# Folding work platform

**Who and why**
Plasterers, painters and board fixers need a low bench to stand on under ordinary ceilings. They move it many times a day, often alone, and carry it in a van.

**Product**
A folding work platform, climbed from either end. It is trade equipment sold through builders' merchants, at a middle price. Cost matters, but it must survive site use. Volume is 20,000 a year.

**Standing and climbing**
- Standing surface at least 850 x 400 mm, 400 to 550 mm above the floor
- No rise above 300 mm; anything stepped on at least 70 mm deep
- Floor area no more than 1,400 x 600 mm

**Strength and feel**
- Rated load 150 kg, the EN 14183 figure for step stools, anywhere underfoot, including on one heel
- No permanent bend at 1.5 times that load
- Sag no more than 10 mm at rated load, wherever the user stands
- With a person on it, a 300 N push at deck height, sideways or lengthwise, must not rack or fold it
- No more than 2 mm of free play at the feet, new or worn

**Folding and carrying**
- No more than 10 kg
- Folded size within 1,150 x 600 x 200 mm
- No tools or loose pieces; it locks by itself when opened
- Release with one gloved finger, no more than 30 N
- Stays folded while carried

**Environment**
- Wet plaster, paint, grit, rain and knocks from boots
- Water must run off; the surface must grip wet soles
- Must not mark finished floors

Processes and suppliers are open.

**Design reasoning**

**What the load does**

150 kg is 1,470 N. The worst case for the deck is a person in the middle, on one narrow part of it. The worst case for a leg is a person near a corner. I put the deck top at 495 mm. That is more than one 300 mm rise, so each end needs one step, and I build the step into the leg frame.

The legs lean 15° lengthwise and 4° sideways, which puts the feet about 603 mm from the middle and 249 mm off the centreline. Someone standing 450 mm along and 175 mm across then puts 1,470 × 0.87 × 0.85 ≈ 1,100 N on one leg. On the end of a step it is nearer 1,200 N.

**A deck that is light and can stay wet**

Plywood is the obvious deck. At the smallest size allowed, 850 x 400 mm, it needs about 19 mm to keep sag to 10 mm, and weighs about 4.2 kg. Weight does not rule it out. Wet plaster and worn edges do, and it would still need a grip surface. A single aluminium extrusion 450 mm wide needs a very large press and thicker walls. I use three 148 mm planks from one die, 960 mm long, with 3 mm seams that let water through.

Each plank is 50 mm deep in 6061-T6, with a 1.8 mm skin, two side walls and two inner webs. If one plank takes everything, the moment is 1,470 × 942 / 4 = 346 Nm. On a section modulus of about 6,700 mm³ that is 52 MPa, and the plank sags about 1.7 mm. An outer plank also carries the legs' moment: up to 1,470 × 1,206 / 4 = 443 Nm, or 66 MPa, if the feet slide freely. The webs leave at most 48 mm of unsupported skin, so a 60 mm heel always overlaps a web or a side wall. Shallow ribs are there for grip.

An extruded end rail takes 20 mm of every plank and is riveted above and below. It spreads the load across the planks and covers their cut ends.

**Legs that the load holds open**

Folding stays would hold the legs, but they add joints and play, and a stay that isn't pushed over centre folds under load. I prefer a hinge that weight closes. The pivots sit 428 mm from the middle, 175 mm inboard of the feet, so standing on the deck turns each frame outward against a stop.

The stop is the top edge of the leg plate, bent over the end of the leg. The deck plate's lower edge lands on it about 70 mm from the pivot. The force there is 1,100 × 175 / 70 = 2,750 N. About 1,060 N of it goes on down the leg, and the rest returns through the plate to the pivot. The pivot takes about 1,710 N. On a 9.95 mm plain shoulder in 2.5 mm plate that is 69 MPa, whereas a thread in the hole would bear only on its crests. Both plates are 2.5 mm S355, stamped and powder coated.

The legs are 45 x 22 x 1.5 mm aluminium tube. Lean alone bends one at its lowest plate rivet with 1,100 × sin 15° × 339 mm = 97 Nm, or 45 MPa.

The frames must also stay folded. A strap is one more thing to lose or forget, so the pivots drag: a disc spring squeezed 0.3 mm presses the ears on a nylon washer with 1,350 N. The two nylon washers alone give 2 × 1,350 × 0.15 × 7.6 mm = 3.1 Nm, against about 2.6 Nm from a frame's weight.

**One hook for two legs**

Weight closes the stops, but a lengthwise push can open one. If one frame takes all 300 N at 415 mm, a hook 71 mm from the pivot must hold 300 × 415 / 71 = 1,750 N. A latch on both legs would need two hands while the frame is also being turned. I fit one latch per frame, at diagonally opposite corners, and let the step carry the hold across.

That makes the step a closed box. Its torsion constant is about 110,000 mm⁴; without the floor it would be about 400 mm⁴, and the unlatched leg would swing. The box also bends little: 1,470 N in the middle gives about 50 MPa.

The latch is 2 mm C45, hardened to 36 HRC. A stud on the leg plate rides up its 45° ramp as the frame opens, and a torsion spring snaps the hook over. The slot wall slopes 6°, so it wedges the stud, takes up play and does not slide back.

Against sideways racking, each leg has a brace to the step. A 300 N push puts 75 N on each foot. Even if neither the step joint nor the hinge resists, a brace, whose line passes 72 mm from the step joint, takes 75 × 446 / 72 ≈ 465 N.

**At the floor**

A tube end standing directly on rubber would press with 1,200 / 192 mm² = 6 MPa and cut in. A 2 mm aluminium insole spreads this to 1.2 MPa over a 5 mm grooved sole. The feet are moulded in thermoplastic rubber, left and right, and each is held by one screw.

**Making and building it**

At 20,000 benches, dies pay for planks, rails and steps, which are then sawn and drilled. Sheet pieces are stamped, pins and bolts cold headed, and feet and step caps moulded. Rivets, nuts, washers, disc springs and foot screws are bought.

The latches are riveted to their plates on the bench. Those plates and the plain ones go on the outer planks, then the end rails slide on and are riveted. Each leg is pushed against its stop flange and riveted through slots, so that it butts before it is fixed. The step gets its caps, then legs, braces, insoles and feet. Finished frames are bolted to the deck last, and every bench is opened, latched and rocked.

**Against the brief**

- **Standing surface and height:** met. The planks make 960 x 450 mm, at 495 mm.
- **Rises and tread:** met, at 247.5 mm each, on an 84 mm tread. A step at 221 mm would leave the rises uneven by 53 mm, which can make someone stumble. The tread's end caps also stop the folding frame, at 120°, by meeting the planks. At 80 mm wide the tread would let the legs come within about 0.1 mm of the planks' edges; at 84 mm they stay about 0.9 mm clear.
- **Floor area:** met, about 1,260 x 530 mm.
- **Rated load:** the sums hold; the EN 14183 test is still to be done.
- **1.5 times the load:** met by the sums for the planks' bending, on a small heel too, but not shown for the treads and the deck plates' rivets. I estimate that a 1.6 mm skin would reach 250 MPa under 60 x 60 mm, against a yield of 240. At 1.8 mm it is 250 × (1.6 / 1.8)² = 198 MPa, for about 0.23 kg more. The treads' grooves also leave only 1.6 mm, over 47 mm between skirts, and the worst rivet bears with about 2,600 N, or 340 MPa, on a 1.6 mm plank wall. Both must be worked out before release, and the tread or wall thickened if it yields.
- **Sag:** met by the sums in the middle, but not shown at the deck's outer edge. Planks 40 mm deep would sag an estimated 4 to 6 mm in the middle, but 11 to 14 mm at that edge if the feet slide freely. At 50 mm, with the thicker skin, a plank's second moment of area is 221,000 mm⁴ instead of 124,000. I allow 4 of the 14 mm for legs, joints and soles, which a deeper plank doesn't help; the edge then sags 4 + 10 × 124 / 221 = 9.6 mm. Ordinary floor friction makes it less. But 0.4 mm is too thin a margin on estimates: the whole bench has to be calculated, and the planks deepened if the edge passes 10 mm.
- **Pushes of 300 N:** to be tested. I expect the hook to hold about 2.1 kN against the 1,750 N needed.
- **Play at the feet:** to be tested. The wedge should leave none when new, and about 1.6 mm with the paint worn through.
- **Mass:** met as drawn, at about 9.7 kg, which leaves 0.3 kg for paint and for walls that run thick. The planks are 5.2 kg of it: 665 mm² × 960 mm × 3. The inner webs and the steps' floors cost weight that I accept. Plank walls 0.1 mm over size would use up the 0.3 kg, so a top weight per metre has to be agreed with the extruder.
- **Folded size:** met, about 1,040 x 530 x 170 mm over the latches and feet. The feet overlap, so the second frame rests on the first one's feet and lies at a slightly different angle.
- **Locking and release:** it locks by itself, with no loose pieces. The spring gives about 0.87 Nm with the latch fully open, or 13 N at a finger near the hook. Freeing a hook that a hard push has wedged is to be tested.
- **Staying folded:** to be tested with worn washers.
- **Environment:** the seams drain. Wet grip is to be tested, above all along the ribs, which need cross-cuts if soles slip. Grit and boot knocks at the latches are to be tested too. A 5 mm hole through each insole and sole empties the leg, which would otherwise hold water. Steel is coated or stainless; the disc springs have a zinc-flake coat, as phosphate alone would soon rust. Floor marking is to be tested.
- **Cost:** not costed.

design.py (build123d, millimetres) builds the pieces and their assembly, and ends with product, the parts list, where each made piece names the folder of its shop programs. Its other words: bodies: what moves as one, the first standing still; joins: how the copies of a body hold; joints: a tree, each at 0 in the pose drawn; after: joints that move first; holds_by: the pair that keeps a setting, or hand, or load; lifted: off the floor for this move; stops: copies that meet at the end of a range; springs: their two ends; order: each copy with the way it comes from, and how far; show: about six seconds of the product at work; set: formed after fitting; carries: the load of its use; yearly: how many are made in a year; spec: the ratings, loads, sizes and flows of such a product.

FILE: design.py
"""Folding aluminium work platform for 150 kg: three planks in two end rails, on two latched leg frames."""
from math import acos, atan2, cos, degrees, hypot, radians, sin, tan

from build123d import *


# Deck
DECK_TOP, DECK_W = 495, 450
PLANK_L, PLANK_W, PLANK_H, SEAM = 960, 148, 50, 3
PLANK_PITCH = PLANK_W + SEAM
SKIN_T, PLANK_T, FLANGE_W, WEB_T, WEB_Y, TEE_W = 1.8, 1.6, 15, 1.5, 24, 8  # skin, wall, bottom flanges, and the two inner webs with their feet
RIB_H, RIB_W, RIB_PITCH, RIBS, BAND_PITCH, BANDS, LAND_W = 0.7, 2, 3.5, 4, 27, 5, 12
RAIL_X, RAIL_W, RAIL_SLOPE, RAIL_NOSE, RAIL_HEEL = 460, 38, 10, 10, 6
RAIL_T, RAIL_LOW_T, RAIL_WALL, RAIL_HAUNCH = 2.5, 2, 1.5, 7  # upper and lower lip, and the box behind them
RAIL_PLAY, RAIL_END_PLAY = 0.4, 0.5  # under the planks, and at each end of planks and rail
RAIL_L = DECK_W - 2 * RAIL_END_PLAY
RAIL_RIVET_X, RAIL_RIVET_Y = 471, 9  # from the middle of the deck, and to each side of a seam

# Hinge. In a leg frame u runs outward from the pivot and v up along the legs.
PIVOT_X, PIVOT_Z, LEAN, FLARE = 428, 415, 15, 4
PLATE_T, PLATE_R, EAR = 2.5, 2, 19  # sheet, inside bend radius, half width of the ears
BOLT_AF, BOLT_HEAD_H, BOLT_FLANGE_D, BOLT_FLANGE_H = 13, 6.5, 19, 1.8
PIVOT_D, PIVOT_HOLE, SHOULDER_L = 9.95, 10.2, 8.2  # both coated ears turn on the bolt's plain shoulder, which also centres the disc spring before it is squeezed
BOLT_D, BOLT_PITCH, BOLT_L = 8, 1.25, 22  # M8, for an ISO 7040 lock nut
BOLT_NECK = BOLT_D - 0.65 * BOLT_PITCH
NYLON, WASHER = dict(bore=10.5, d=20, t=2), dict(bore=8.4, d=16, t=1.6)  # between the ears, and ISO 7089 under the nut
DISC_D, DISC_BORE, DISC_T, DISC_FREE, DISC_SQUEEZE = 20, 10.2, 1.1, 1.55, 0.3  # DIN 2093 A 20: a quarter turn of the nut presses the ears together with 1350 N
DISC_H = DISC_FREE - DISC_SQUEEZE
EAR_Y = DECK_W / 2 + PLATE_T + NYLON["t"]  # inner face of the leg plate's ear
STOP_L = 20  # flat length of the leg plate's stop flange
KNEE_V = -14  # below its ear the leg plate bends out to the flare of the legs
DECK_RIVETS = [(x, z) for x in (-14, 42) for z in (40, 60)]  # from the pivot
UPPER_V, UPPER_U, LOWER_V = -24, 9, (-66, -107)  # rivets of the leg plate

# Leg frame
LEG_W, LEG_T, LEG_R, LEG_U = 45, 22, 3, 62
LEG_WALL, LEG_CHAMFER = 1.5, 0.8  # the tube's wall, and the chamfer that clears the stop flange's bend
STEP_TOP, STEP_L, STEP_W, STEP_H, BEAD_W = DECK_TOP / 2, 476, 84, 36, 2  # halfway up, for even rises
STEP_RIVET_DROP, STEP_RIVET_IN = 24, 3  # under the tread, and in from the middle of the leg
TREAD_T, SKIRT_T, SKIRT_PLAY = 2.2, 1.6, 0.2  # skirts and floor of the step's box; the rivets draw the skirts onto the legs
SKIRT_OUT = SKIRT_PLAY + SKIRT_T
GROOVE_H, GROOVE_W, GROOVE_PITCH, GROOVES = 0.6, 2, 5, 15
NOTCH_W, NOTCH_L, NOTCH_R, SKIM = LEG_W + 2 * SKIRT_PLAY, 22, 7.5, 0.1  # the legs pass through tread and floor; the cut sizes the skirts to them
CAP_T, CAP_L, CAP_NOTCH, CAP_DROP, CAP_DRAFT, CAP_PLAY = 2, 29, 20, 3.5, 3, 0.4
CAP_RIVET = (-10, 32.5)  # from the end and the middle of the tread
BRACE_W, BRACE_T, BRACE_V, BRACE_Y, BRACE_END, BRACE_R = 16, 2, -335, 130, 8, 6
BRACE_RIB_W, BRACE_RIB_H, BRACE_RIB_END = 3.5, 2, 9
JOGGLE, JOGGLE_R, JOGGLE_TAB = 20, 2, 12  # steps the brace down from skirt to leg
FOOT_V, FOOT_WALL, FOOT_DRAFT = -416, 3, 1
SOLE_T, SOLE_GROOVE, SOLE_PITCH, SOCKET_PLAY, SOCKET_DRAFT, DRAIN_D = 5, 1.5, 9, 0.2, 0.5, 5  # the drain runs through insole and sole into the middle groove
INSOLE_L, INSOLE_W, INSOLE_T, INSOLE_R = 45.8, 21.8, 2, 3.5  # a plate under the tube's cut end spreads its load over the sole
SCREW_D, SCREW_L, SCREW_HEAD, SCREW_PILOT, SCREW_DROP = 3.5, 9.5, 7, 2.7, 15  # ISO 7050 ST3.5 sheet-metal screw, which only keeps the foot on

# Latch
LATCH_T, LATCH_R, LATCH_BEND_Y, LATCH_GRIP = 2, 3, -9, 7.5  # sheet, and its finger flange
LATCH_REACH, LATCH_HEAD, LATCH_HOOK = 63, 10, 14  # from its rivet to the stud, and beyond each
LATCH_HOLE, LATCH_PLAY = 8.3, 0.3  # on its rivet, and along it, with room for the coat
CAM, CAM_SPARE, RAMP, NOSE_Y = 6, 1.8, 45, 9.5  # the slot's wall wedges the stud, with travel to spare; the ramp under the hook's nose
TAB_X, TAB_Y, TAB_W = -24, 11.5, 6  # the latch's tab takes the spring, and runs in a window of the plate
SPACER_L, SPACER_D = 7.5, 14
WIRE, COIL_R, COIL_PITCH, COIL_TURNS, PRELOAD = 2, 8.8, 2.1, 2.5, 35  # torsion spring round the spacer; its preload in degrees
ANCHOR_X, ANCHOR_R, ANCHOR_HOLE, SPRING_LEG = -18, 4, 2.6, 32  # one leg hooks into the plate, the other presses on the tab
PIN = dict(head=11, shoulder=8, length=LATCH_T + LATCH_PLAY, tail=6, upset=9)
STUD = dict(head=10, shoulder=7, length=6, tail=5, upset=7.5)
PIN_HEAD_H, PLAY = 2, 0.2
UPSET_H, STUD_ROOM = 1.3, 9  # the stud's riveted tail, and the hole in the leg that clears it

# Rivets
RIVET_D, RIVET_HOLE, CAP_RIVET_D, CAP_HOLE, LEG_RIVET_D = 4.8, 5, 3.2, 3.3, 5
LEG_RIVET_HEAD, LEG_RIVET_ROLL = 11.5, 8
COAT, SLOT_SPARE = 0.1, 0.8  # holes in coated pieces are larger; slots in the leg plate let the leg butt against the stop flange
COATED_HOLE, LEG_RIVET_HOLE = RIVET_HOLE + COAT, LEG_RIVET_D + PLAY + COAT

# Travel: a frame folds until its step caps meet the deck; a latch's tab stops it open, and a little past shut when the stud is away
FOLD, UNLATCH, LATCH_REST = 120, 14, -2

SIN, COS, TAN = (f(radians(LEAN)) for f in (sin, cos, tan))


def leaned(u, v):
    """A point of the leg frame, as x and z from the pivot."""
    return u * COS - v * SIN, u * SIN + v * COS


def swung(x, y, angle):
    """A point of the latch that is opened by angle, as x and z from the pivot."""
    return tuple(Vector(LATCH_AT) + Vector(x, y).rotate(Axis.Z, 90 + LEAN + angle))[:2]


def v_at(u, z):
    """Where the line u of the leg frame is z above the floor."""
    return (z - PIVOT_Z - u * SIN) / COS


def across(place):
    """The same place on the other side of the bench."""
    plane = Plane(place)
    return Plane(*(Vector(v.X, -v.Y, v.Z) for v in (plane.origin, plane.x_dir, plane.z_dir))).location


def both(*places):
    return [*places, *map(across, places)]


def seen_from(piece, places):
    return [piece.inverse() * place for place in places]


# Places at the right end, on the latch's side. A fastener's z points out through its head.
ENDS = [Rot(0, 0, 0), Rot(0, 0, 180)]
OUT = Rot(90, 0, 0)
FRAME = Pos(PIVOT_X, 0, PIVOT_Z) * Rot(0, -LEAN, 0)
SIDE_PLANK, MIDDLE_PLANK, RAIL = Pos(0, -PLANK_PITCH, DECK_TOP), Pos(0, 0, DECK_TOP), Pos(RAIL_X, 0, DECK_TOP)
DECK_PLATE = Pos(PIVOT_X, -DECK_W / 2, PIVOT_Z) * OUT
LEG_PLATE = FRAME * Pos(0, -EAR_Y, 0) * OUT
LEG = FRAME * Pos(LEG_U, -EAR_Y - PLATE_T - PLATE_R, KNEE_V) * Rot(-FLARE, 0, 0) * Pos(0, PLATE_R + PLATE_T + LEG_T / 2, -KNEE_V)
STEP = Pos(PIVOT_X + LEG_U / COS + (PIVOT_Z - STEP_TOP) * TAN, 0, STEP_TOP)
CAP = STEP * Pos(0, -STEP_L / 2, 0) * Rot(0, 0, -90)
FLOOR = Plane(LEG.inverse() * Pos(STEP.position.X + STEP_TOP * TAN, 0, 0))  # in the leg's coordinates, as are the next three
LEG_BOTTOM = FLOOR.offset(SOLE_T + INSOLE_T)
LEG_TOP = Plane(LEG.inverse() * FRAME).offset(-PLATE_T)
LEG_EDGE = LEG_TOP.intersect(Axis((0, -LEG_T / 2, 0), (0, 0, 1)))
INSOLE = LEG * Plane(FLOOR.offset(SOLE_T + INSOLE_T / 2).intersect(Axis.Z), Vector(0, 1, 0).cross(FLOOR.z_dir), FLOOR.z_dir).location

RAIL_YS = [side * PLANK_PITCH / 2 + y for side in (-1, 1) for y in (-RAIL_RIVET_Y, RAIL_RIVET_Y)]
TOP_SEATS = [Pos(RAIL_RIVET_X, y, DECK_TOP + RAIL_T) for y in RAIL_YS]
UNDER_SEATS = [Pos(RAIL_RIVET_X, y, DECK_TOP - PLANK_H - RAIL_PLAY - RAIL_LOW_T) * Rot(180, 0, 0) for y in RAIL_YS]
DECK_SEATS = both(*(DECK_PLATE * Pos(x, z, PLATE_T) for x, z in DECK_RIVETS))
INNER_SEAT, STUD_SEAT = (LEG * Pos(u, -LEG_T / 2 - PLATE_T, UPPER_V) * OUT for u in (-UPPER_U, UPPER_U))
THROUGH_SEATS = [LEG * Pos(0, LEG_T / 2, v) * Rot(-90, 0, 0) for v in LOWER_V]
SKIRT_SEATS = [LEG * Pos(s * (LEG_W / 2 + SKIRT_OUT), STEP_RIVET_IN, v_at(LEG_U + s * LEG_W / 2, STEP_TOP - STEP_RIVET_DROP)) * Rot(0, s * 90, 0) for s in (1, -1)]
CAP_SEATS = [CAP * Pos(CAP_RIVET[0], s * CAP_RIVET[1], CAP_T) for s in (1, -1)]
SCREW_SEAT = LEG * Pos(LEG_W / 2 + FOOT_WALL - 0.4, 0, FOOT_V - SCREW_DROP) * Rot(0, 90, 0)

SKIRT_U = LEG_U + LEG_W / 2 + SKIRT_OUT
BRACE_TOP_SEAT = FRAME * Pos(SKIRT_U + BRACE_T, -BRACE_Y, v_at(SKIRT_U, STEP_TOP - STEP_RIVET_DROP)) * Rot(0, 90, 0)
BRACE_LOW_SEAT = LEG * Pos(LEG_W / 2 + BRACE_T, 0, BRACE_V) * Rot(0, 90, 0)
BRACE_RUN = (BRACE_LOW_SEAT * Pos(0, 0, SKIRT_OUT)).position - BRACE_TOP_SEAT.position
BRACE = Plane(BRACE_TOP_SEAT.position, BRACE_RUN, (COS, 0, SIN)).offset(-BRACE_T).location
JOGGLE_RAMP = (SKIRT_OUT - (2 * JOGGLE_R + BRACE_T) * (1 - cos(radians(JOGGLE)))) / sin(radians(JOGGLE))
JOGGLE_X = BRACE_RUN.length - JOGGLE_TAB - JOGGLE_RAMP * cos(radians(JOGGLE)) - (2 * JOGGLE_R + BRACE_T) * sin(radians(JOGGLE))
BRACE_L = JOGGLE_X + JOGGLE_RAMP + JOGGLE_TAB

LATCH_GAP = SPACER_L + LATCH_PLAY / 2  # from its plate
STUD_V = Plane(FRAME.inverse() * DECK_PLATE).offset(PLATE_T + LATCH_GAP).intersect(Axis(FRAME.inverse() * STUD_SEAT)).Z
LATCH_AT = leaned(LEG_U + UPPER_U, STUD_V + LATCH_REACH)
SPACER = DECK_PLATE * Pos(*LATCH_AT, PLATE_T) * Rot(0, 0, 90 + LEAN)
LATCH = SPACER * Pos(0, 0, LATCH_GAP)
NUT_SIDE = DECK_PLATE * Rot(180, 0, 0)

# The spring stands on the plate. Its long leg leaves the coil at SPRING_SPREAD, and lies against the far edge of the tab.
TAB_FAR, TAB_NEAR, TAB_FACE = TAB_X - TAB_W / 2, TAB_X + TAB_W / 2, TAB_Y + LATCH_R
SPRING_SPREAD = degrees(acos((COIL_R + WIRE / 2) / hypot(TAB_FAR, TAB_FACE)) - atan2(-TAB_FAR, TAB_FACE))
COIL_ANGLE = 360 * COIL_TURNS - SPRING_SPREAD
COIL_Z, COIL_H = WIRE / 2 + PLAY, COIL_PITCH * COIL_ANGLE / 360
COIL_START, SPRING_TIP = (Vector(x, COIL_R, COIL_Z).rotate(Axis.Z, -SPRING_SPREAD) for x in (0, -SPRING_LEG))
ANCHOR_TIP = Vector(ANCHOR_X, -COIL_R, PLAY - PLATE_T)

# Outlines of the sheet pieces: corners (x, y, radius), without the length that the bends take up
STOP_U0, STOP_U1, STOP_V = LEG_U - 23, LEG_U + 23, -PLATE_T - PLATE_R
DECK_PLATE_OUTLINE = [
    (*leaned(EAR, 4), 3), (*leaned(EAR, -EAR), EAR - 1), (*leaned(-EAR, -EAR), EAR - 1), (*leaned(-EAR, 33), 30), (-27, 69, 3), (31, 69, 1.5), (33, 83, 1.5),
    (70, 83, 13), (*leaned(84, 0), 2), (*leaned(55, 0), 10), (*leaned(40, 4), 10)]
LEG_PLATE_OUTLINE = [
    (LEG_U - 19, -119, 3), (LEG_U - 19, -89, 25), (-EAR, -6.5, EAR - 1), (-EAR, EAR, EAR - 1), (EAR, EAR, EAR - 1), (EAR, STOP_V - 2, 3), (STOP_U0, STOP_V - 2, 1.5),
    (STOP_U0, STOP_V + STOP_L, 3), (STOP_U1, STOP_V + STOP_L, 3), (STOP_U1, -26, 30), (LEG_U + 19, -46, 30), (LEG_U + 19, -119, 3)]
STUD_R, LATCH_TIP, TAB_END = STUD["shoulder"] / 2, -LATCH_REACH - LATCH_HOOK, TAB_Y + LATCH_GAP + PLATE_T - PLAY - LATCH_R
SLOT_END = -STUD_R - CAM_SPARE
CAM_ROOT, CAM_NOSE = (-LATCH_REACH - STUD_R / cos(radians(CAM)) - y * tan(radians(CAM)) for y in (SLOT_END, NOSE_Y))
LATCH_OUTLINE = [
    (LATCH_HEAD, LATCH_BEND_Y - LATCH_GRIP, 7), (LATCH_HEAD, LATCH_HEAD, LATCH_HEAD), (TAB_NEAR, LATCH_HEAD, 1.2), (TAB_NEAR, TAB_END, 1), (TAB_FAR, TAB_END, 1), (TAB_FAR, LATCH_HEAD, 1.2),
    (7.5 - LATCH_REACH, 16, 3), (3.5 - LATCH_REACH, SLOT_END, 3), (CAM_ROOT, SLOT_END, 3), (CAM_NOSE, NOSE_Y, 1.2),
    (LATCH_TIP, NOSE_Y - (CAM_NOSE - LATCH_TIP) * tan(radians(RAMP)), 3), (LATCH_TIP, LATCH_BEND_Y - LATCH_GRIP, 2)]
WINDOW_OUTLINE = [(*swung(x, y, angle), 1.3) for x, y, angle in (
    (TAB_FAR - 2, TAB_FACE + LATCH_T, LATCH_REST), (TAB_NEAR + 2, TAB_FACE + LATCH_T, LATCH_REST), (TAB_NEAR + 2, TAB_FACE, UNLATCH), (TAB_FAR - 2, TAB_FACE, UNLATCH))]
BRACE_OUTLINE = [(x, s * BRACE_W / 2, BRACE_R) for x, s in ((-BRACE_END, -1), (BRACE_L + BRACE_END, -1), (BRACE_L + BRACE_END, 1), (-BRACE_END, 1))]
BRACE_RIB_L, BRACE_RIB_X = JOGGLE_X - 2 * BRACE_RIB_END, JOGGLE_X / 2


def rounded(corners):
    with BuildSketch() as sketch:
        with BuildLine():
            FilletPolyline([c[:2] for c in corners], radius=[c[2] for c in corners], close=True)
        make_face()
    return sketch.sketch


def fold(sheet, at, toward, angle, thickness, radius):
    """Bends up the flap that starts at the point "at" of a flat sheet (down, if the angle is negative)."""
    line = Plane((*at, 0), z_dir=(*toward, 0))
    axis = Axis((*at, thickness + radius if angle > 0 else -radius), line.z_dir.cross(Vector(0, 0, angle)))
    flap = split(sheet.part, line, mode=Mode.PRIVATE).solids().sort_by_distance(line.origin)[0]
    add(flap, mode=Mode.SUBTRACT)
    revolve(flap.faces().sort_by(Axis(line.origin, line.z_dir))[0], axis, abs(angle))
    add(flap.rotate(axis, abs(angle)))


def drill(holes):
    for place, d, depth in holes:
        with Locations(place):
            Hole(d / 2, depth)


def plank_section():
    """Five bands of ribs between two lands, on four webs that stand closer than a heel is wide."""
    side, top, bottom = PLANK_W / 2, -RIB_H - SKIN_T, -PLANK_H
    half_web = [(WEB_T / 2, top, 1.5), (WEB_T / 2, bottom + PLANK_T, 1), (TEE_W / 2, bottom + PLANK_T, 0.5), (TEE_W / 2, bottom, 0.5)]
    with BuildSketch() as section:
        add(rounded([
            (0, -RIB_H, 0), (side - LAND_W - RIB_H, -RIB_H, 0), (side - LAND_W, 0, 0), (side, 0, 1.5), (side, bottom, 1.5), (side - FLANGE_W, bottom, 0.5),
            (side - FLANGE_W, bottom + PLANK_T, 0.5), (side - PLANK_T, bottom + PLANK_T, 1), (side - PLANK_T, top, 1),
            *((WEB_Y + y, z, r) for y, z, r in half_web), *((WEB_Y - y, z, r) for y, z, r in reversed(half_web)), (0, top, 0)]))
        mirror(about=Plane.YZ)
        with Locations((0, -RIB_H / 2)), GridLocations(BAND_PITCH, 0, BANDS, 1), GridLocations(RIB_PITCH, 0, RIBS, 1):
            Trapezoid(RIB_W, RIB_H, 60)
    return section.sketch


def plank_holes(place):
    seats = seen_from(place, [end * seat for end in ENDS for seat in TOP_SEATS + UNDER_SEATS + DECK_SEATS])
    return [(seat, RIVET_HOLE, 7) for seat in seats if abs(seat.position.Y) < PLANK_W / 2 + 2 * PLATE_T]


def make_middle_plank(place=MIDDLE_PLANK):
    with BuildPart() as plank:
        with BuildSketch(Plane.YZ):
            add(plank_section())
        extrude(amount=PLANK_L / 2, both=True)
        drill(plank_holes(place))
    return plank.part


def make_side_plank():
    return make_middle_plank(SIDE_PLANK)


def rail_section():
    """A box with two lips. Its web stands at the ends of the planks, so that they bear on the roots of the lips"""
    top, ledge, web, slope = RAIL_T, -PLANK_H - RAIL_PLAY, PLANK_L / 2 + RAIL_END_PLAY - RAIL_X, radians(RAIL_SLOPE)
    bottom = ledge - RAIL_LOW_T
    outer = lambda z: RAIL_W + (top - z) * tan(slope)
    inner, floor = lambda z: outer(z) - RAIL_WALL / cos(slope), bottom + RAIL_WALL
    with BuildSketch() as section:
        add(rounded([
            (0, top, 1), (outer(top), top, RAIL_NOSE), (outer(bottom), bottom, RAIL_HEEL), (0, bottom, 1), (0, ledge, 0.5), (web, ledge, 0.4), (web, 0, 0.4), (0, 0, 0.5)]))
        add(rounded([
            (web + RAIL_WALL, 0, RAIL_HAUNCH), (inner(0), 0, RAIL_NOSE - RAIL_WALL), (inner(floor), floor, RAIL_HEEL - RAIL_WALL), (web + RAIL_WALL, floor, 3)]), mode=Mode.SUBTRACT)
    return section.sketch


RAIL_HOLES = [(seat, RIVET_HOLE, 5) for seat in seen_from(RAIL, TOP_SEATS + UNDER_SEATS)]


def make_end_rail():
    with BuildPart() as rail:
        with BuildSketch(Plane.XZ):
            add(rail_section())
        extrude(amount=RAIL_L / 2, both=True)
        drill(RAIL_HOLES)
    return rail.part


DECK_PLATE_HOLES = [((0, 0), PIVOT_HOLE), *((at, COATED_HOLE) for at in DECK_RIVETS)]
PIN_HOLE, ANCHOR_AT = PIN["tail"] + PLAY, swung(ANCHOR_X, -COIL_R, 0)
STUD_AT = (LEG_U + UPPER_U, UPPER_V)
LEG_SLOTS = [((LEG_U - UPPER_U, UPPER_V), COATED_HOLE), *(((LEG_U, v), LEG_RIVET_HOLE) for v in LOWER_V)]
LEFT_PLATE = dict(holes=[((0, 0), PIVOT_HOLE), (STUD_AT, STUD["tail"] + PLAY)], slots=LEG_SLOTS)
RIGHT_PLATE = dict(holes=[((0, 0), PIVOT_HOLE)], slots=[(STUD_AT, COATED_HOLE), *LEG_SLOTS])
LATCH_HOLES = [((0, 0), LATCH_HOLE)]
BRACE_HOLES = [((0, 0), RIVET_HOLE), ((BRACE_L, 0), RIVET_HOLE)]


def blank(outline, holes, slots=()):
    with BuildSketch() as sketch:
        add(rounded(outline))
        for at, d in holes:
            with Locations(at):
                Circle(d / 2, mode=Mode.SUBTRACT)
        for at, d in slots:
            with Locations(at):
                SlotCenterToCenter(SLOT_SPARE, d, rotation=90, mode=Mode.SUBTRACT)
    return sketch.sketch


def make_deck_plate():
    with BuildPart() as plate:
        extrude(blank(DECK_PLATE_OUTLINE, DECK_PLATE_HOLES), PLATE_T)
    return plate.part


def make_latch_plate():
    with BuildPart() as plate:
        extrude(blank(DECK_PLATE_OUTLINE, [*DECK_PLATE_HOLES, (ANCHOR_AT, ANCHOR_HOLE)]) - rounded(WINDOW_OUTLINE), PLATE_T)
        with Locations(Pos(LATCH_AT) * Rot(180, 0, 0)):  # countersunk from behind
            CounterSinkHole(PIN_HOLE / 2, PIN["upset"] / 2, counter_sink_angle=90)
    return plate.part


def make_left_leg_plate(pierced=LEFT_PLATE):
    """The deck plate lands on its top flange, which stops the frame and passes the load into the end of the leg."""
    with BuildPart() as plate:
        extrude(blank(LEG_PLATE_OUTLINE, **pierced), PLATE_T)
        fold(plate, (LEG_U, STOP_V), (0, 1), -90, PLATE_T, PLATE_R)
        fold(plate, (LEG_U, KNEE_V), (0, -1), FLARE, PLATE_T, PLATE_R)
    return plate.part


def make_right_leg_plate():
    return mirror(make_left_leg_plate(RIGHT_PLATE), Plane.XZ)

def make_latch():
    """As the frame opens, the stud rides up the ramp and the spring snaps the hook over it. The slot's wall draws the frame onto its stop, at a slope that locks itself."""
    with BuildPart() as latch:
        extrude(blank(LATCH_OUTLINE, LATCH_HOLES), LATCH_T)
        fold(latch, (0, LATCH_BEND_Y), (0, -1), 90, LATCH_T, LATCH_R)
        fold(latch, (TAB_X, TAB_Y), (0, 1), -90, LATCH_T, LATCH_R)
    return latch.part

def make_latch_spring():
    """As fitted, with the latch shut. Opening the latch winds it tighter."""
    top = COIL_Z + COIL_H
    with BuildPart() as spring:
        with BuildLine() as path:
            Line(SPRING_TIP, COIL_START)
            coil = Helix(COIL_PITCH, COIL_H, COIL_R, (0, 0, COIL_Z), lefthand=True, mode=Mode.PRIVATE)
            add(coil.rotate(Axis.Z, 90 - SPRING_SPREAD))
            FilletPolyline((0, -COIL_R, top), (ANCHOR_X, -COIL_R, top), ANCHOR_TIP, radius=ANCHOR_R)
        with BuildSketch(Plane(SPRING_TIP, z_dir=COIL_START - SPRING_TIP)):
            Circle(WIRE / 2)
        sweep(path=path.wire())
    return spring.part


def make_brace():
    with BuildPart() as brace:
        extrude(blank(BRACE_OUTLINE, BRACE_HOLES), BRACE_T)
        for z, mode in ((BRACE_T, Mode.ADD), (0, Mode.SUBTRACT)):
            with BuildSketch(Plane.XY.offset(z)), Locations((BRACE_RIB_X, 0)):
                SlotOverall(BRACE_RIB_L + 2 * BRACE_RIB_H, BRACE_RIB_W + 2 * BRACE_RIB_H)
            extrude(amount=BRACE_RIB_H, taper=45, mode=mode)
        fold(brace, (JOGGLE_X + JOGGLE_RAMP, 0), (1, 0), JOGGLE, BRACE_T, JOGGLE_R)
        fold(brace, (JOGGLE_X, 0), (1, 0), -JOGGLE, BRACE_T, JOGGLE_R)
    return brace.part


def leg_holes(upper_hole):
    holes = [(STUD_SEAT, upper_hole, 7), (SCREW_SEAT, SCREW_PILOT, 7)]
    holes += [(seat, COATED_HOLE, 7) for seat in (INNER_SEAT, *SKIRT_SEATS, BRACE_LOW_SEAT)] + [(seat, LEG_RIVET_HOLE, LEG_T + 5) for seat in THROUGH_SEATS]
    return [(LEG.inverse() * seat, d, depth) for seat, d, depth in holes]


def make_left_leg(upper_hole=STUD_ROOM):
    with BuildPart() as leg:
        with BuildSketch():
            RectangleRounded(LEG_W, LEG_T, LEG_R)
            RectangleRounded(LEG_W - 2 * LEG_WALL, LEG_T - 2 * LEG_WALL, LEG_R - LEG_WALL, mode=Mode.SUBTRACT)
        extrude(amount=-DECK_TOP)
        split(bisect_by=LEG_TOP, keep=Keep.BOTTOM)
        split(bisect_by=Plane(LEG_EDGE - (0, 0, LEG_CHAMFER), z_dir=(0, -1, 1)), keep=Keep.BOTTOM)
        split(bisect_by=LEG_BOTTOM, keep=Keep.TOP)
        drill(leg_holes(upper_hole))
    return leg.part


def make_right_leg():
    return mirror(make_left_leg(COATED_HOLE), Plane.XZ)


def step_section():
    """A grooved tread on two skirts, which lean with the legs and straddle them. A floor closes the box, so that one latch holds both legs"""
    inside, outside, edge, floor = NOTCH_W / 2 - SKIM, LEG_W / 2 + SKIRT_OUT, STEP_W / 2, SKIRT_T - STEP_H
    on = lambda u, z, r: (u / COS - z * TAN, z, r)
    with BuildSketch() as section:
        add(rounded([
            (-edge, 0, 1), (edge, 0, 1), (edge, -TREAD_T, 1), on(outside, -TREAD_T, 1), on(outside, -STEP_H, 0.6), on(-outside - BEAD_W, -STEP_H, 0.6),
            on(-outside - BEAD_W, floor, 0.6), on(-outside, floor, 0.6), on(-outside, -TREAD_T, 1), (-edge, -TREAD_T, 1)]))
        add(rounded([on(-inside, -TREAD_T, 1), on(inside, -TREAD_T, 1), on(inside, floor, 1), on(-inside, floor, 1)]), mode=Mode.SUBTRACT)
        with Locations((0, -GROOVE_H / 2)), GridLocations(GROOVE_PITCH, 0, GROOVES, 1):
            Trapezoid(GROOVE_W, GROOVE_H, 60, rotation=180, mode=Mode.SUBTRACT)
    return section.sketch


STEP_HOLES = [(seat, RIVET_HOLE, 5) for seat in seen_from(STEP, both(*SKIRT_SEATS, BRACE_TOP_SEAT))] + [(seat, CAP_HOLE, 6) for seat in seen_from(STEP, both(*CAP_SEATS))]


def make_step():
    with BuildPart() as step:
        with BuildSketch(Plane.XZ):
            add(step_section())
        extrude(amount=STEP_L / 2, both=True)
        with BuildSketch(Plane.XY.rotated((0, -LEAN, 0))), GridLocations(0, STEP_L, 1, 2):
            RectangleRounded(NOTCH_W, 2 * NOTCH_L, NOTCH_R)
        extrude(amount=STEP_W, both=True, mode=Mode.SUBTRACT)
        drill(STEP_HOLES)
    return step.part


def cap_room():
    """The end of the tread, as the cap's rim surrounds it."""
    with BuildPart() as room:
        with BuildSketch(), Locations((CAP_PLAY - CAP_L, 0)):
            Rectangle(2 * CAP_L, STEP_W + 2 * CAP_PLAY)
        extrude(amount=-CAP_DROP, taper=-CAP_DRAFT)
        fillet(room.edges() - room.edges().group_by(Axis.Z)[0], 0.6)
    return room.part


def cap_body():
    rim, gap = CAP_PLAY + CAP_T + CAP_DROP * tan(radians(CAP_DRAFT)), LEG_W / 2 / COS + CAP_DROP * TAN + CAP_PLAY
    half = [(-CAP_L, STEP_W / 2 + rim, 1.5), (rim, STEP_W / 2 + rim, 3), (rim, gap, 1.5), (-CAP_NOTCH, gap, 2)]
    with BuildPart() as body:
        with BuildSketch(Plane.XY.offset(-CAP_DROP)):
            add(rounded(half + [(x, -y, r) for x, y, r in reversed(half)]))
        extrude(amount=CAP_DROP + CAP_T, dir=(0, 0, 1))
        draft(body.faces().filter_by(Plane.XY, reverse=True), Plane.XY.offset(-CAP_DROP), CAP_DRAFT)
        fillet(body.faces().sort_by(Axis.Z)[-1].edges(), 0.8)
    return body.part


def make_step_cap():
    """Covers the cut end of the tread round the leg."""
    with BuildPart() as cap:
        add(cap_body())
        add(cap_room(), mode=Mode.SUBTRACT)
        drill([(seat, CAP_HOLE, 3) for seat in seen_from(CAP, CAP_SEATS)])
    return cap.part


def foot_socket():
    with BuildPart() as socket:
        with BuildSketch(Plane.XY.offset(FOOT_V)):
            RectangleRounded(LEG_W + 2 * SOCKET_PLAY, LEG_T + 2 * SOCKET_PLAY, LEG_R + SOCKET_PLAY)
        extrude(amount=-LEG_W, taper=SOCKET_DRAFT)
        split(bisect_by=FLOOR.offset(SOLE_T), keep=Keep.TOP)
    return socket.part


def foot_body():
    with BuildPart() as body:
        with BuildSketch(Plane.XY.offset(FOOT_V)):
            RectangleRounded(LEG_W + 2 * FOOT_WALL, LEG_T + 2 * FOOT_WALL, LEG_R + FOOT_WALL)
        extrude(amount=-LEG_W, taper=FOOT_DRAFT)
        split(bisect_by=FLOOR, keep=Keep.TOP)
        fillet(body.faces().sort_by(Axis.Z)[0].edges(), 1.5)
        with BuildSketch(Plane(FLOOR.location * OUT)), GridLocations(SOLE_PITCH, 0, 5, 1):
            RegularPolygon(SOLE_GROOVE, 4)
        extrude(amount=DECK_W, both=True, mode=Mode.SUBTRACT)
    return body.part


def screw_seat(length):
    """The countersink and the hole for the foot's screw, running out by length."""
    hole, head = (SCREW_D + PLAY) / 2, SCREW_HEAD / 2
    with BuildPart() as seat:
        with BuildSketch(Plane.XZ):
            Polygon((0, -FOOT_WALL), (hole, -FOOT_WALL), (hole, hole - head), (head + 0.5, 0.5), (head + 1, length), (0, length), align=None)
        revolve(axis=Axis.Z)
    return LEG.inverse() * SCREW_SEAT * seat.part


def make_left_foot():
    with BuildPart() as foot:
        add(foot_body())
        add([foot_socket(), screw_seat(5)], mode=Mode.SUBTRACT)
        drill([((0, 0, FOOT_V), DRAIN_D, LEG_W)])
    return foot.part


def make_right_foot():
    return mirror(make_left_foot(), Plane.XZ)


INSOLE_OUTLINE = [(x * INSOLE_L / 2, y * INSOLE_W / 2, INSOLE_R) for x, y in ((-1, -1), (1, -1), (1, 1), (-1, 1))]


def make_insole():
    with BuildPart() as insole:
        extrude(blank(INSOLE_OUTLINE, [((0, 0), DRAIN_D)]), INSOLE_T / 2, both=True)
    return insole.part


def shoulder_rivet_profile(size):
    """Head and shoulder of a shoulder rivet, which stands on z = 0."""
    head, shoulder, length = size["head"] / 2, size["shoulder"] / 2, size["length"]
    return [(0, length + PIN_HEAD_H, 0), (head, length + PIN_HEAD_H, 1), (head, length, 0.3), (shoulder, length, 0), (shoulder, 0, 0), (size["tail"] / 2, 0, 0)]


def turned(corners):
    with BuildPart() as piece:
        with BuildSketch(Plane.XZ):
            add(rounded(corners))
        revolve(axis=Axis.Z)
    return piece.part


def make_latch_rivet():
    """Its shoulder clamps the spacer to the plate. Its tail is riveted flush, so that the end rail slides past."""
    tail, upset, end = PIN["tail"] / 2, PIN["upset"] / 2, -SPACER_L - PLATE_T
    return turned([*shoulder_rivet_profile(PIN), (tail, end + upset - tail, 0), (upset, end, 0), (0, end, 0)])


def make_catch_stud():
    tail, upset, end = STUD["tail"] / 2, STUD["upset"] / 2, -PLATE_T - UPSET_H
    return turned([*shoulder_rivet_profile(STUD), (tail, -PLATE_T, 0), (upset, -PLATE_T, 0), (upset, end, 0.8), (0, end, 0)])


def make_latch_spacer():
    return turned([(PIN_HOLE / 2, 0, 0), (SPACER_D / 2, 0, 0.4), (SPACER_D / 2, SPACER_L, 0.4), (PIN_HOLE / 2, SPACER_L, 0)])


BOLT_HEAD = [(BOLT_FLANGE_D / 2, 0, 0.4), (BOLT_FLANGE_D / 2, BOLT_FLANGE_H, 0.8), (7.6, BOLT_FLANGE_H, 0), (7.6, BOLT_HEAD_H - 0.7, 0), (6.4, BOLT_HEAD_H, 0), (0, BOLT_HEAD_H, 0)]
BOLT_SHOULDER = [(BOLT_NECK / 2, -SHOULDER_L, 0.3), (PIVOT_D / 2, -SHOULDER_L, 0.3), (PIVOT_D / 2, 0, 0.2)]


def make_pivot_bolt():
    """A flanged shoulder bolt. The shoulder ends inside the disc spring, so the nut bears on the spring alone."""
    r, run_out = BOLT_D / 2, -SHOULDER_L - BOLT_PITCH
    with BuildPart() as bolt:
        add(turned([(0, -BOLT_L, 0), (r, -BOLT_L, 0), (r, run_out, 0), (BOLT_NECK / 2, run_out, 0), *BOLT_SHOULDER, *BOLT_HEAD]))
        with BuildSketch(Plane.XY.offset(BOLT_FLANGE_H)):
            Circle(BOLT_FLANGE_D / 2)
            RegularPolygon(BOLT_AF / 2, 6, major_radius=False, mode=Mode.SUBTRACT)
        extrude(amount=BOLT_HEAD_H, mode=Mode.SUBTRACT)
    return bolt.part


# Bought pieces
def make_blind_rivet(grip, d=RIVET_D):
    """As set; the body and the mandrel that stays in it are drawn as one piece"""
    bore, head, bulb = 0.3 * d, 1.05 * d, 0.73 * d
    return turned([
        (0, 0.1 * d, 0), (bore, 0.1 * d, 0), (bore, 0.36 * d, 0), (0.7 * d, 0.33 * d, d), (head, 0.13 * d, 0), (head, 0, 0), (d / 2, 0, 0), (d / 2, -grip, 0),
        (bulb, -grip, 0.15 * d), (bulb, -grip - 0.6 * d, 0.4 * d), (0.45 * d, -grip - 1.2 * d, 0.2 * d), (0, -grip - 1.2 * d, 0)])


def make_leg_rivet():
    """Semi-tubular rivet. Its wide head lies on the tube and on the anvil, and its end is rolled over on the steel plate."""
    r, head, roll, end = LEG_RIVET_D / 2, LEG_RIVET_HEAD / 2, LEG_RIVET_ROLL / 2, -PLATE_T - LEG_T
    return turned([
        (0, 1.7, 0), (3, 1.7, 6), (head, 0.4, 0), (head, 0, 0), (r, 0, 0), (r, end, 0),
        (roll, end, 0), (roll, end - 1.3, 0.9), (1.75, end - 1.3, 0.9), (1.75, end + 0.5, 0), (0, end + 1, 0)])


def make_foot_screw():
    r, sink = SCREW_D / 2, (SCREW_HEAD - SCREW_D) / 2
    with BuildPart() as screw:
        add(turned([(0, 0, 0), (SCREW_HEAD / 2, 0, 0), (r, -sink, 0), (r, 2.5 - SCREW_L, 0), (0.3, -SCREW_L, 0), (0, -SCREW_L, 0)]))
        with BuildSketch():
            Rectangle(3.6, 0.9)
            Rectangle(0.9, 3.6)
        extrude(amount=-1.2, mode=Mode.SUBTRACT)
    return screw.part


def make_lock_nut():
    with BuildPart() as nut:
        with BuildSketch():
            RegularPolygon(6.5, 6, major_radius=False)
        extrude(amount=9.2)
        add(turned([(0, 0, 0), (6.4, 0, 0), (7.6, 0.8, 0), (7.6, 6, 0), (6.1, 6.8, 0), (6.1, 9.2, 1), (0, 9.2, 0)]), mode=Mode.INTERSECT)
        Hole(BOLT_D / 2)
    return nut.part


def make_washer(bore, d, t):
    with BuildPart() as washer:
        with BuildSketch():
            Circle(d / 2)
            Circle(bore / 2, mode=Mode.SUBTRACT)
        extrude(amount=t)
    return washer.part


def make_disc_spring():
    """As squeezed by the nut."""
    return turned([(DISC_D / 2, 0, 0), (DISC_D / 2, DISC_T, 0), (DISC_BORE / 2, DISC_H, 0), (DISC_BORE / 2, DISC_H - DISC_T, 0)])


def copies(piece, *places):
    """The piece at these places of the right end, then at those of the left end."""
    return [end * place * piece for end in ENDS for place in places]


if __name__ == "__main__":
    assembly = Compound(children=[
        MIDDLE_PLANK * make_middle_plank(),  # Middle plank-1
        *copies(make_side_plank(), SIDE_PLANK),  # Side plank
        *copies(make_end_rail(), RAIL),  # End rail
        *copies(make_blind_rivet(RAIL_T + RIB_H + SKIN_T), *TOP_SEATS),  # Top rivet
        *copies(make_blind_rivet(RAIL_LOW_T + RAIL_PLAY + PLANK_T), *UNDER_SEATS),  # Bottom rivet
        *copies(make_latch_plate(), DECK_PLATE),  # Latch plate
        *copies(make_deck_plate(), Pos(0, DECK_W + PLATE_T, 0) * DECK_PLATE),  # Deck plate
        *copies(make_blind_rivet(PLATE_T + PLANK_T), *DECK_SEATS),  # Deck plate rivet
        *copies(make_latch_spacer(), SPACER),  # Latch spacer
        *copies(make_latch_spring(), SPACER),  # Latch spring
        *copies(make_latch(), LATCH),  # Latch
        *copies(make_latch_rivet(), SPACER * Pos(0, 0, SPACER_L)),  # Latch rivet
        *copies(make_left_leg_plate(), LEG_PLATE),  # Left leg plate
        *copies(make_right_leg_plate(), across(LEG_PLATE)),  # Right leg plate
        *copies(make_catch_stud(), STUD_SEAT),  # Catch stud
        *copies(make_left_leg(), LEG),  # Left leg
        *copies(make_right_leg(), across(LEG)),  # Right leg
        *copies(make_blind_rivet(PLATE_T + LEG_WALL), *both(INNER_SEAT), across(STUD_SEAT)),  # Leg plate rivet
        *copies(make_leg_rivet(), *both(*THROUGH_SEATS)),  # Leg rivet
        *copies(make_step(), STEP),  # Step
        *copies(make_blind_rivet(SKIRT_OUT + LEG_WALL), *both(*SKIRT_SEATS)),  # Step rivet
        *copies(make_step_cap(), *both(CAP)),  # Step cap
        *copies(make_blind_rivet(CAP_T + TREAD_T, CAP_RIVET_D), *both(*CAP_SEATS)),  # Cap rivet
        *copies(make_brace(), *both(BRACE)),  # Brace
        *copies(make_blind_rivet(BRACE_T + SKIRT_T + SKIM), *both(BRACE_TOP_SEAT)),  # Upper brace rivet
        *copies(make_blind_rivet(BRACE_T + LEG_WALL), *both(BRACE_LOW_SEAT)),  # Lower brace rivet
        *copies(make_insole(), *both(INSOLE)),  # Insole
        *copies(make_left_foot(), LEG),  # Left foot
        *copies(make_right_foot(), across(LEG)),  # Right foot
        *copies(make_foot_screw(), *both(SCREW_SEAT)),  # Foot screw
        *copies(make_washer(**NYLON), *both(DECK_PLATE * Pos(0, 0, PLATE_T))),  # Friction washer
        *copies(make_pivot_bolt(), *both(LEG_PLATE * Pos(0, 0, PLATE_T))),  # Pivot bolt
        *copies(make_disc_spring(), *both(NUT_SIDE)),  # Disc spring
        *copies(make_washer(**WASHER), *both(NUT_SIDE * Pos(0, 0, DISC_H))),  # Bolt washer
        *copies(make_lock_nut(), *both(NUT_SIDE * Pos(0, 0, DISC_H + WASHER["t"]))),  # Lock nut
    ])


def made(name, material, finish, **more):
    return {name: {"folder": name.lower().replace(" ", "_"), "material": material, "finish": finish, **more}}


def rivet(name, size, metal, grams, kind="open-end"):
    material = {"zinc steel": "mild steel", "aluminium": "aluminium AlMg3.5"}[metal]
    return {name: {"bought": f"{kind} dome-head blind rivet {size}, {metal}", "material": material, "finish": metal, "grams": grams, "set": True}}

def names(end, *pieces):
    """The copies at one end (0 right, 1 left); a piece is a name, or (name, copies at each end)."""
    pieces = [(piece, 1) if isinstance(piece, str) else piece for piece in pieces]
    return [f"{name}-{end * count + k + 1}" for name, count in pieces for k in range(count)]


def way(end, place, axis=(0, 0, 1)):
    """An axis of a place, at that end."""
    place = ENDS[end] * place
    return [round(c, 5) for c in (place * Pos(axis)).position - place.position]


def put(end, piece, *places, axis=(0, 0, 1), travel=30):
    """One step for each copy of a piece at that end."""
    return [{"put": [name], "from": way(end, place, axis), "travel": travel} for name, place in zip(names(end, (piece, len(places))), places)]


def deck_steps(end):
    """The latch is riveted to its plate on the bench, with the spring wound up behind its tab. It leaves room for a riveter's long nose of 12."""
    return [
        {"group": f"latch {end}", "steps": [
            {"put": names(end, "Latch plate")}, *(step for piece in ("Latch spacer", "Latch spring", "Latch", "Latch rivet") for step in put(end, piece, LATCH))]},
        {"put": [f"@latch {end}"], "from": way(end, LATCH), "travel": 30}, *put(end, "Deck plate", across(DECK_PLATE)), *put(end, "Deck plate rivet", *DECK_SEATS),
        *put(end, "End rail", RAIL, axis=(1, 0, 0), travel=50), *put(end, "Top rivet", *TOP_SEATS), *put(end, "Bottom rivet", *UNDER_SEATS)]

def frame_steps(end):
    short, long = put(end, "Leg plate rivet", *both(INNER_SEAT), across(STUD_SEAT)), put(end, "Leg rivet", *both(*THROUGH_SEATS), travel=40)
    return [
        {"group": f"frame {end}", "steps": [
            {"put": names(end, "Step")}, *put(end, "Step cap", *both(CAP)), *put(end, "Cap rivet", *both(*CAP_SEATS)),
            {"group": f"left leg {end}", "steps": [
                {"put": names(end, "Left leg plate")}, *put(end, "Catch stud", STUD_SEAT), *put(end, "Left leg", LEG, axis=(0, 1, 0), travel=40), *short[:1], *long[:2]]},
            {"group": f"right leg {end}", "steps": [
                {"put": names(end, "Right leg plate")}, *put(end, "Right leg", across(LEG), axis=(0, -1, 0), travel=40), *short[1:], *long[2:]]},
            {"put": [f"@left leg {end}"], "from": way(end, FRAME, (0, -1, 0)), "travel": 40},
            {"put": [f"@right leg {end}"], "from": way(end, FRAME, (0, 1, 0)), "travel": 40},
            *put(end, "Step rivet", *both(*SKIRT_SEATS)), *put(end, "Brace", *both(BRACE)),
            *put(end, "Upper brace rivet", *both(BRACE_TOP_SEAT)), *put(end, "Lower brace rivet", *both(BRACE_LOW_SEAT)),
            *put(end, "Insole", *both(LEG), axis=(0, 0, -1)), *put(end, "Left foot", LEG, axis=(0, 0, -1), travel=50), *put(end, "Right foot", across(LEG), axis=(0, 0, -1), travel=50),
            *put(end, "Foot screw", *both(SCREW_SEAT))]},
        {"put": [f"@frame {end}"], "path": [way(end, FRAME, (-17, 0, 0)), way(end, FRAME, (0, 0, -80))]},
        *put(end, "Friction washer", *both(FRAME), axis=(-1, 0, 0), travel=40), *put(end, "Pivot bolt", *both(LEG_PLATE)),
        *(step for piece in ("Disc spring", "Bolt washer", "Lock nut") for step in put(end, piece, *both(NUT_SIDE)))]


def unfold(side):
    """The frame swings out, its stud pushes the latch aside, and the latch snaps shut."""
    fold, latch = f"{side} fold", f"{side} latch"
    return [{"move": {fold: 11.5}, "seconds": 0.9}, {"move": {fold: 6, latch: 8.5}, "seconds": 0.3}, {"move": {fold: 0}, "seconds": 0.2}, {"move": {latch: 0}, "seconds": 0.1}]


ALLOY, STEEL, LATCH_STEEL, RIVET_STEEL = "aluminium 6061-T6", "structural steel S355", "steel C45", "cold-heading steel C10C"
BOLT_STEEL, SPRING_WIRE, INSOLE_SHEET = "bolt steel 23MnB4", "stainless spring steel 301", "aluminium 5052-H32"
ORANGE, BLUE = "#b83a12 paint", "#22205e paint"
FRAME_PIECES = ("Step", "Left leg", "Right leg", "Left leg plate", "Right leg plate", "Catch stud", "Left foot", "Right foot", ("Insole", 2), ("Foot screw", 2), ("Step cap", 2), ("Cap rivet", 4),
                ("Brace", 2), ("Upper brace rivet", 2), ("Lower brace rivet", 2), ("Step rivet", 4), ("Leg rivet", 4), ("Leg plate rivet", 3))
SIDES = list(enumerate(("right", "left")))

product = {
    "name": "Folding aluminium work platform",
    "yearly": 20000,
    "pieces": {
        **made("Middle plank", ALLOY, "aluminium"), **made("Side plank", ALLOY, "aluminium"), **made("End rail", ALLOY, "aluminium"),
        **made("Step", ALLOY, "aluminium"), **made("Left leg", ALLOY, BLUE), **made("Right leg", ALLOY, BLUE),
        **made("Deck plate", STEEL, ORANGE), **made("Latch plate", STEEL, ORANGE), **made("Latch", LATCH_STEEL, ORANGE),
        **made("Left leg plate", STEEL, ORANGE), **made("Right leg plate", STEEL, ORANGE), **made("Brace", STEEL, "zinc steel"),
        **made("Latch rivet", RIVET_STEEL, "zinc steel", set=True), **made("Catch stud", RIVET_STEEL, "zinc steel", set=True), **made("Latch spacer", RIVET_STEEL, "zinc steel"),
        **made("Latch spring", SPRING_WIRE, "stainless steel"), **made("Pivot bolt", BOLT_STEEL, "zinc steel"), **made("Insole", INSOLE_SHEET, "aluminium"),
        **made("Step cap", "PA6-GF30", "black plastic"), **made("Left foot", "TPE", "black rubber"), **made("Right foot", "TPE", "black rubber"),
        **rivet("Top rivet", "4.8 x 10", "aluminium", 1.2), **rivet("Bottom rivet", "4.8 x 8", "aluminium", 1.1), **rivet("Cap rivet", "3.2 x 8", "aluminium", 0.5),
        **rivet("Deck plate rivet", "4.8 x 10", "zinc steel", 2.4, "structural, locked-mandrel"), **rivet("Leg plate rivet", "4.8 x 10", "zinc steel", 2.2),
        **rivet("Step rivet", "4.8 x 8", "zinc steel", 2), **rivet("Upper brace rivet", "4.8 x 8", "zinc steel", 2), **rivet("Lower brace rivet", "4.8 x 8", "zinc steel", 2),
        "Leg rivet": {"bought": "semi-tubular rivet 5 x 28, truss head, steel", "material": "mild steel", "finish": "zinc steel", "grams": 4.5, "set": True},
        "Foot screw": {"bought": "countersunk tapping screw ISO 7050 ST3.5 x 9.5", "material": "mild steel", "finish": "zinc steel", "grams": 0.7,
                       "threads": [{"male": True, "d": SCREW_D, "pitch": -1.3, "from": [0, 0, -2], "to": [0, 0, -SCREW_L]}]},
        "Disc spring": {"bought": "DIN 2093 A20 disc spring, zinc-flake coated, squeezed 0.3 to 1350 N", "material": "spring steel 51CrV4", "finish": "zinc-flake coated, grey", "grams": 2},
        "Friction washer": {"bought": "NYLON M10"}, "Bolt washer": {"bought": "ISO7089 M8"}, "Lock nut": {"bought": "ISO7040 M8"}},
    "bodies": {"deck": ["Middle plank-1"], **{f"{side} frame": names(end, *FRAME_PIECES) for end, side in SIDES}, **{f"{side} latch": names(end, "Latch") for end, side in SIDES}},
    "joins": [[*names(end, *pair), "stake"] for end, _ in SIDES for pair in (("Latch rivet", "Latch plate"), ("Catch stud", "Left leg plate"))],
    "joints": [joint for end, side in SIDES for joint in (
        {"name": f"{side} latch", "type": "hinge", "on": "deck", "moves": f"{side} latch", "at": (ENDS[end] * LATCH).position, "axis": way(end, LATCH),
         "range": [0, UNLATCH]},  # with the stud away it swings on to LATCH_REST
        {"name": f"{side} fold", "type": "hinge", "on": "deck", "moves": f"{side} frame", "at": (ENDS[end] * FRAME).position, "axis": way(end, FRAME, (0, 1, 0)),
         "range": [0, FOLD], "after": {f"{side} latch": UNLATCH}, "lifted": True,  # the frame that is folded second stops sooner, on the first one's feet
         "holds_by": [names(end, ("Friction washer", 2))[0], *names(end, "Left leg plate")]})],
    "stops": [stop for end, side in SIDES for stop in (
        {"joint": f"{side} latch", "at": 0, "between": names(end, "Latch", "Catch stud")},
        {"joint": f"{side} latch", "at": UNLATCH, "between": names(end, "Latch", "Latch plate")},
        {"joint": f"{side} fold", "at": 0, "between": names(end, "Left leg plate", "Latch plate")},  # the right leg plate meets the deck plate with it
        {"joint": f"{side} fold", "at": FOLD, "between": [names(end, ("Step cap", 2))[0], *names(end, "Side plank")]})],
    "springs": [{"copy": names(end, "Latch spring")[0], "from": ["deck", (ENDS[end] * SPACER * Pos(ANCHOR_TIP)).position],
                 "to": [f"{side} latch", (ENDS[end] * SPACER * Pos(SPRING_TIP)).position]} for end, side in SIDES],
    "order": [{"put": ["Middle plank-1"]}, *(step for end, _ in SIDES for step in put(end, "Side plank", SIDE_PLANK, axis=(0, -1, 0))),
              *deck_steps(0), *deck_steps(1), *frame_steps(0), *frame_steps(1)],
    "show": [{"move": {"right latch": UNLATCH, "left latch": UNLATCH}, "seconds": 0.5}, {"move": {"left fold": 112}, "seconds": 1.1}, {"move": {"right fold": 104}, "seconds": 1.1},
             {"move": {"right latch": 0, "left latch": 0}, "seconds": 0.3}, *unfold("right"), *unfold("left")],
    "carries": [{"on": ["Middle plank-1"], "newtons": 1470}],
    "spec": {"size": [None, None, DECK_TOP], "grams": 9700, "loads": [{"on": "Step-1", "newtons": 1470, "way": [0, 0, -1], "at": STEP.position}]},
}
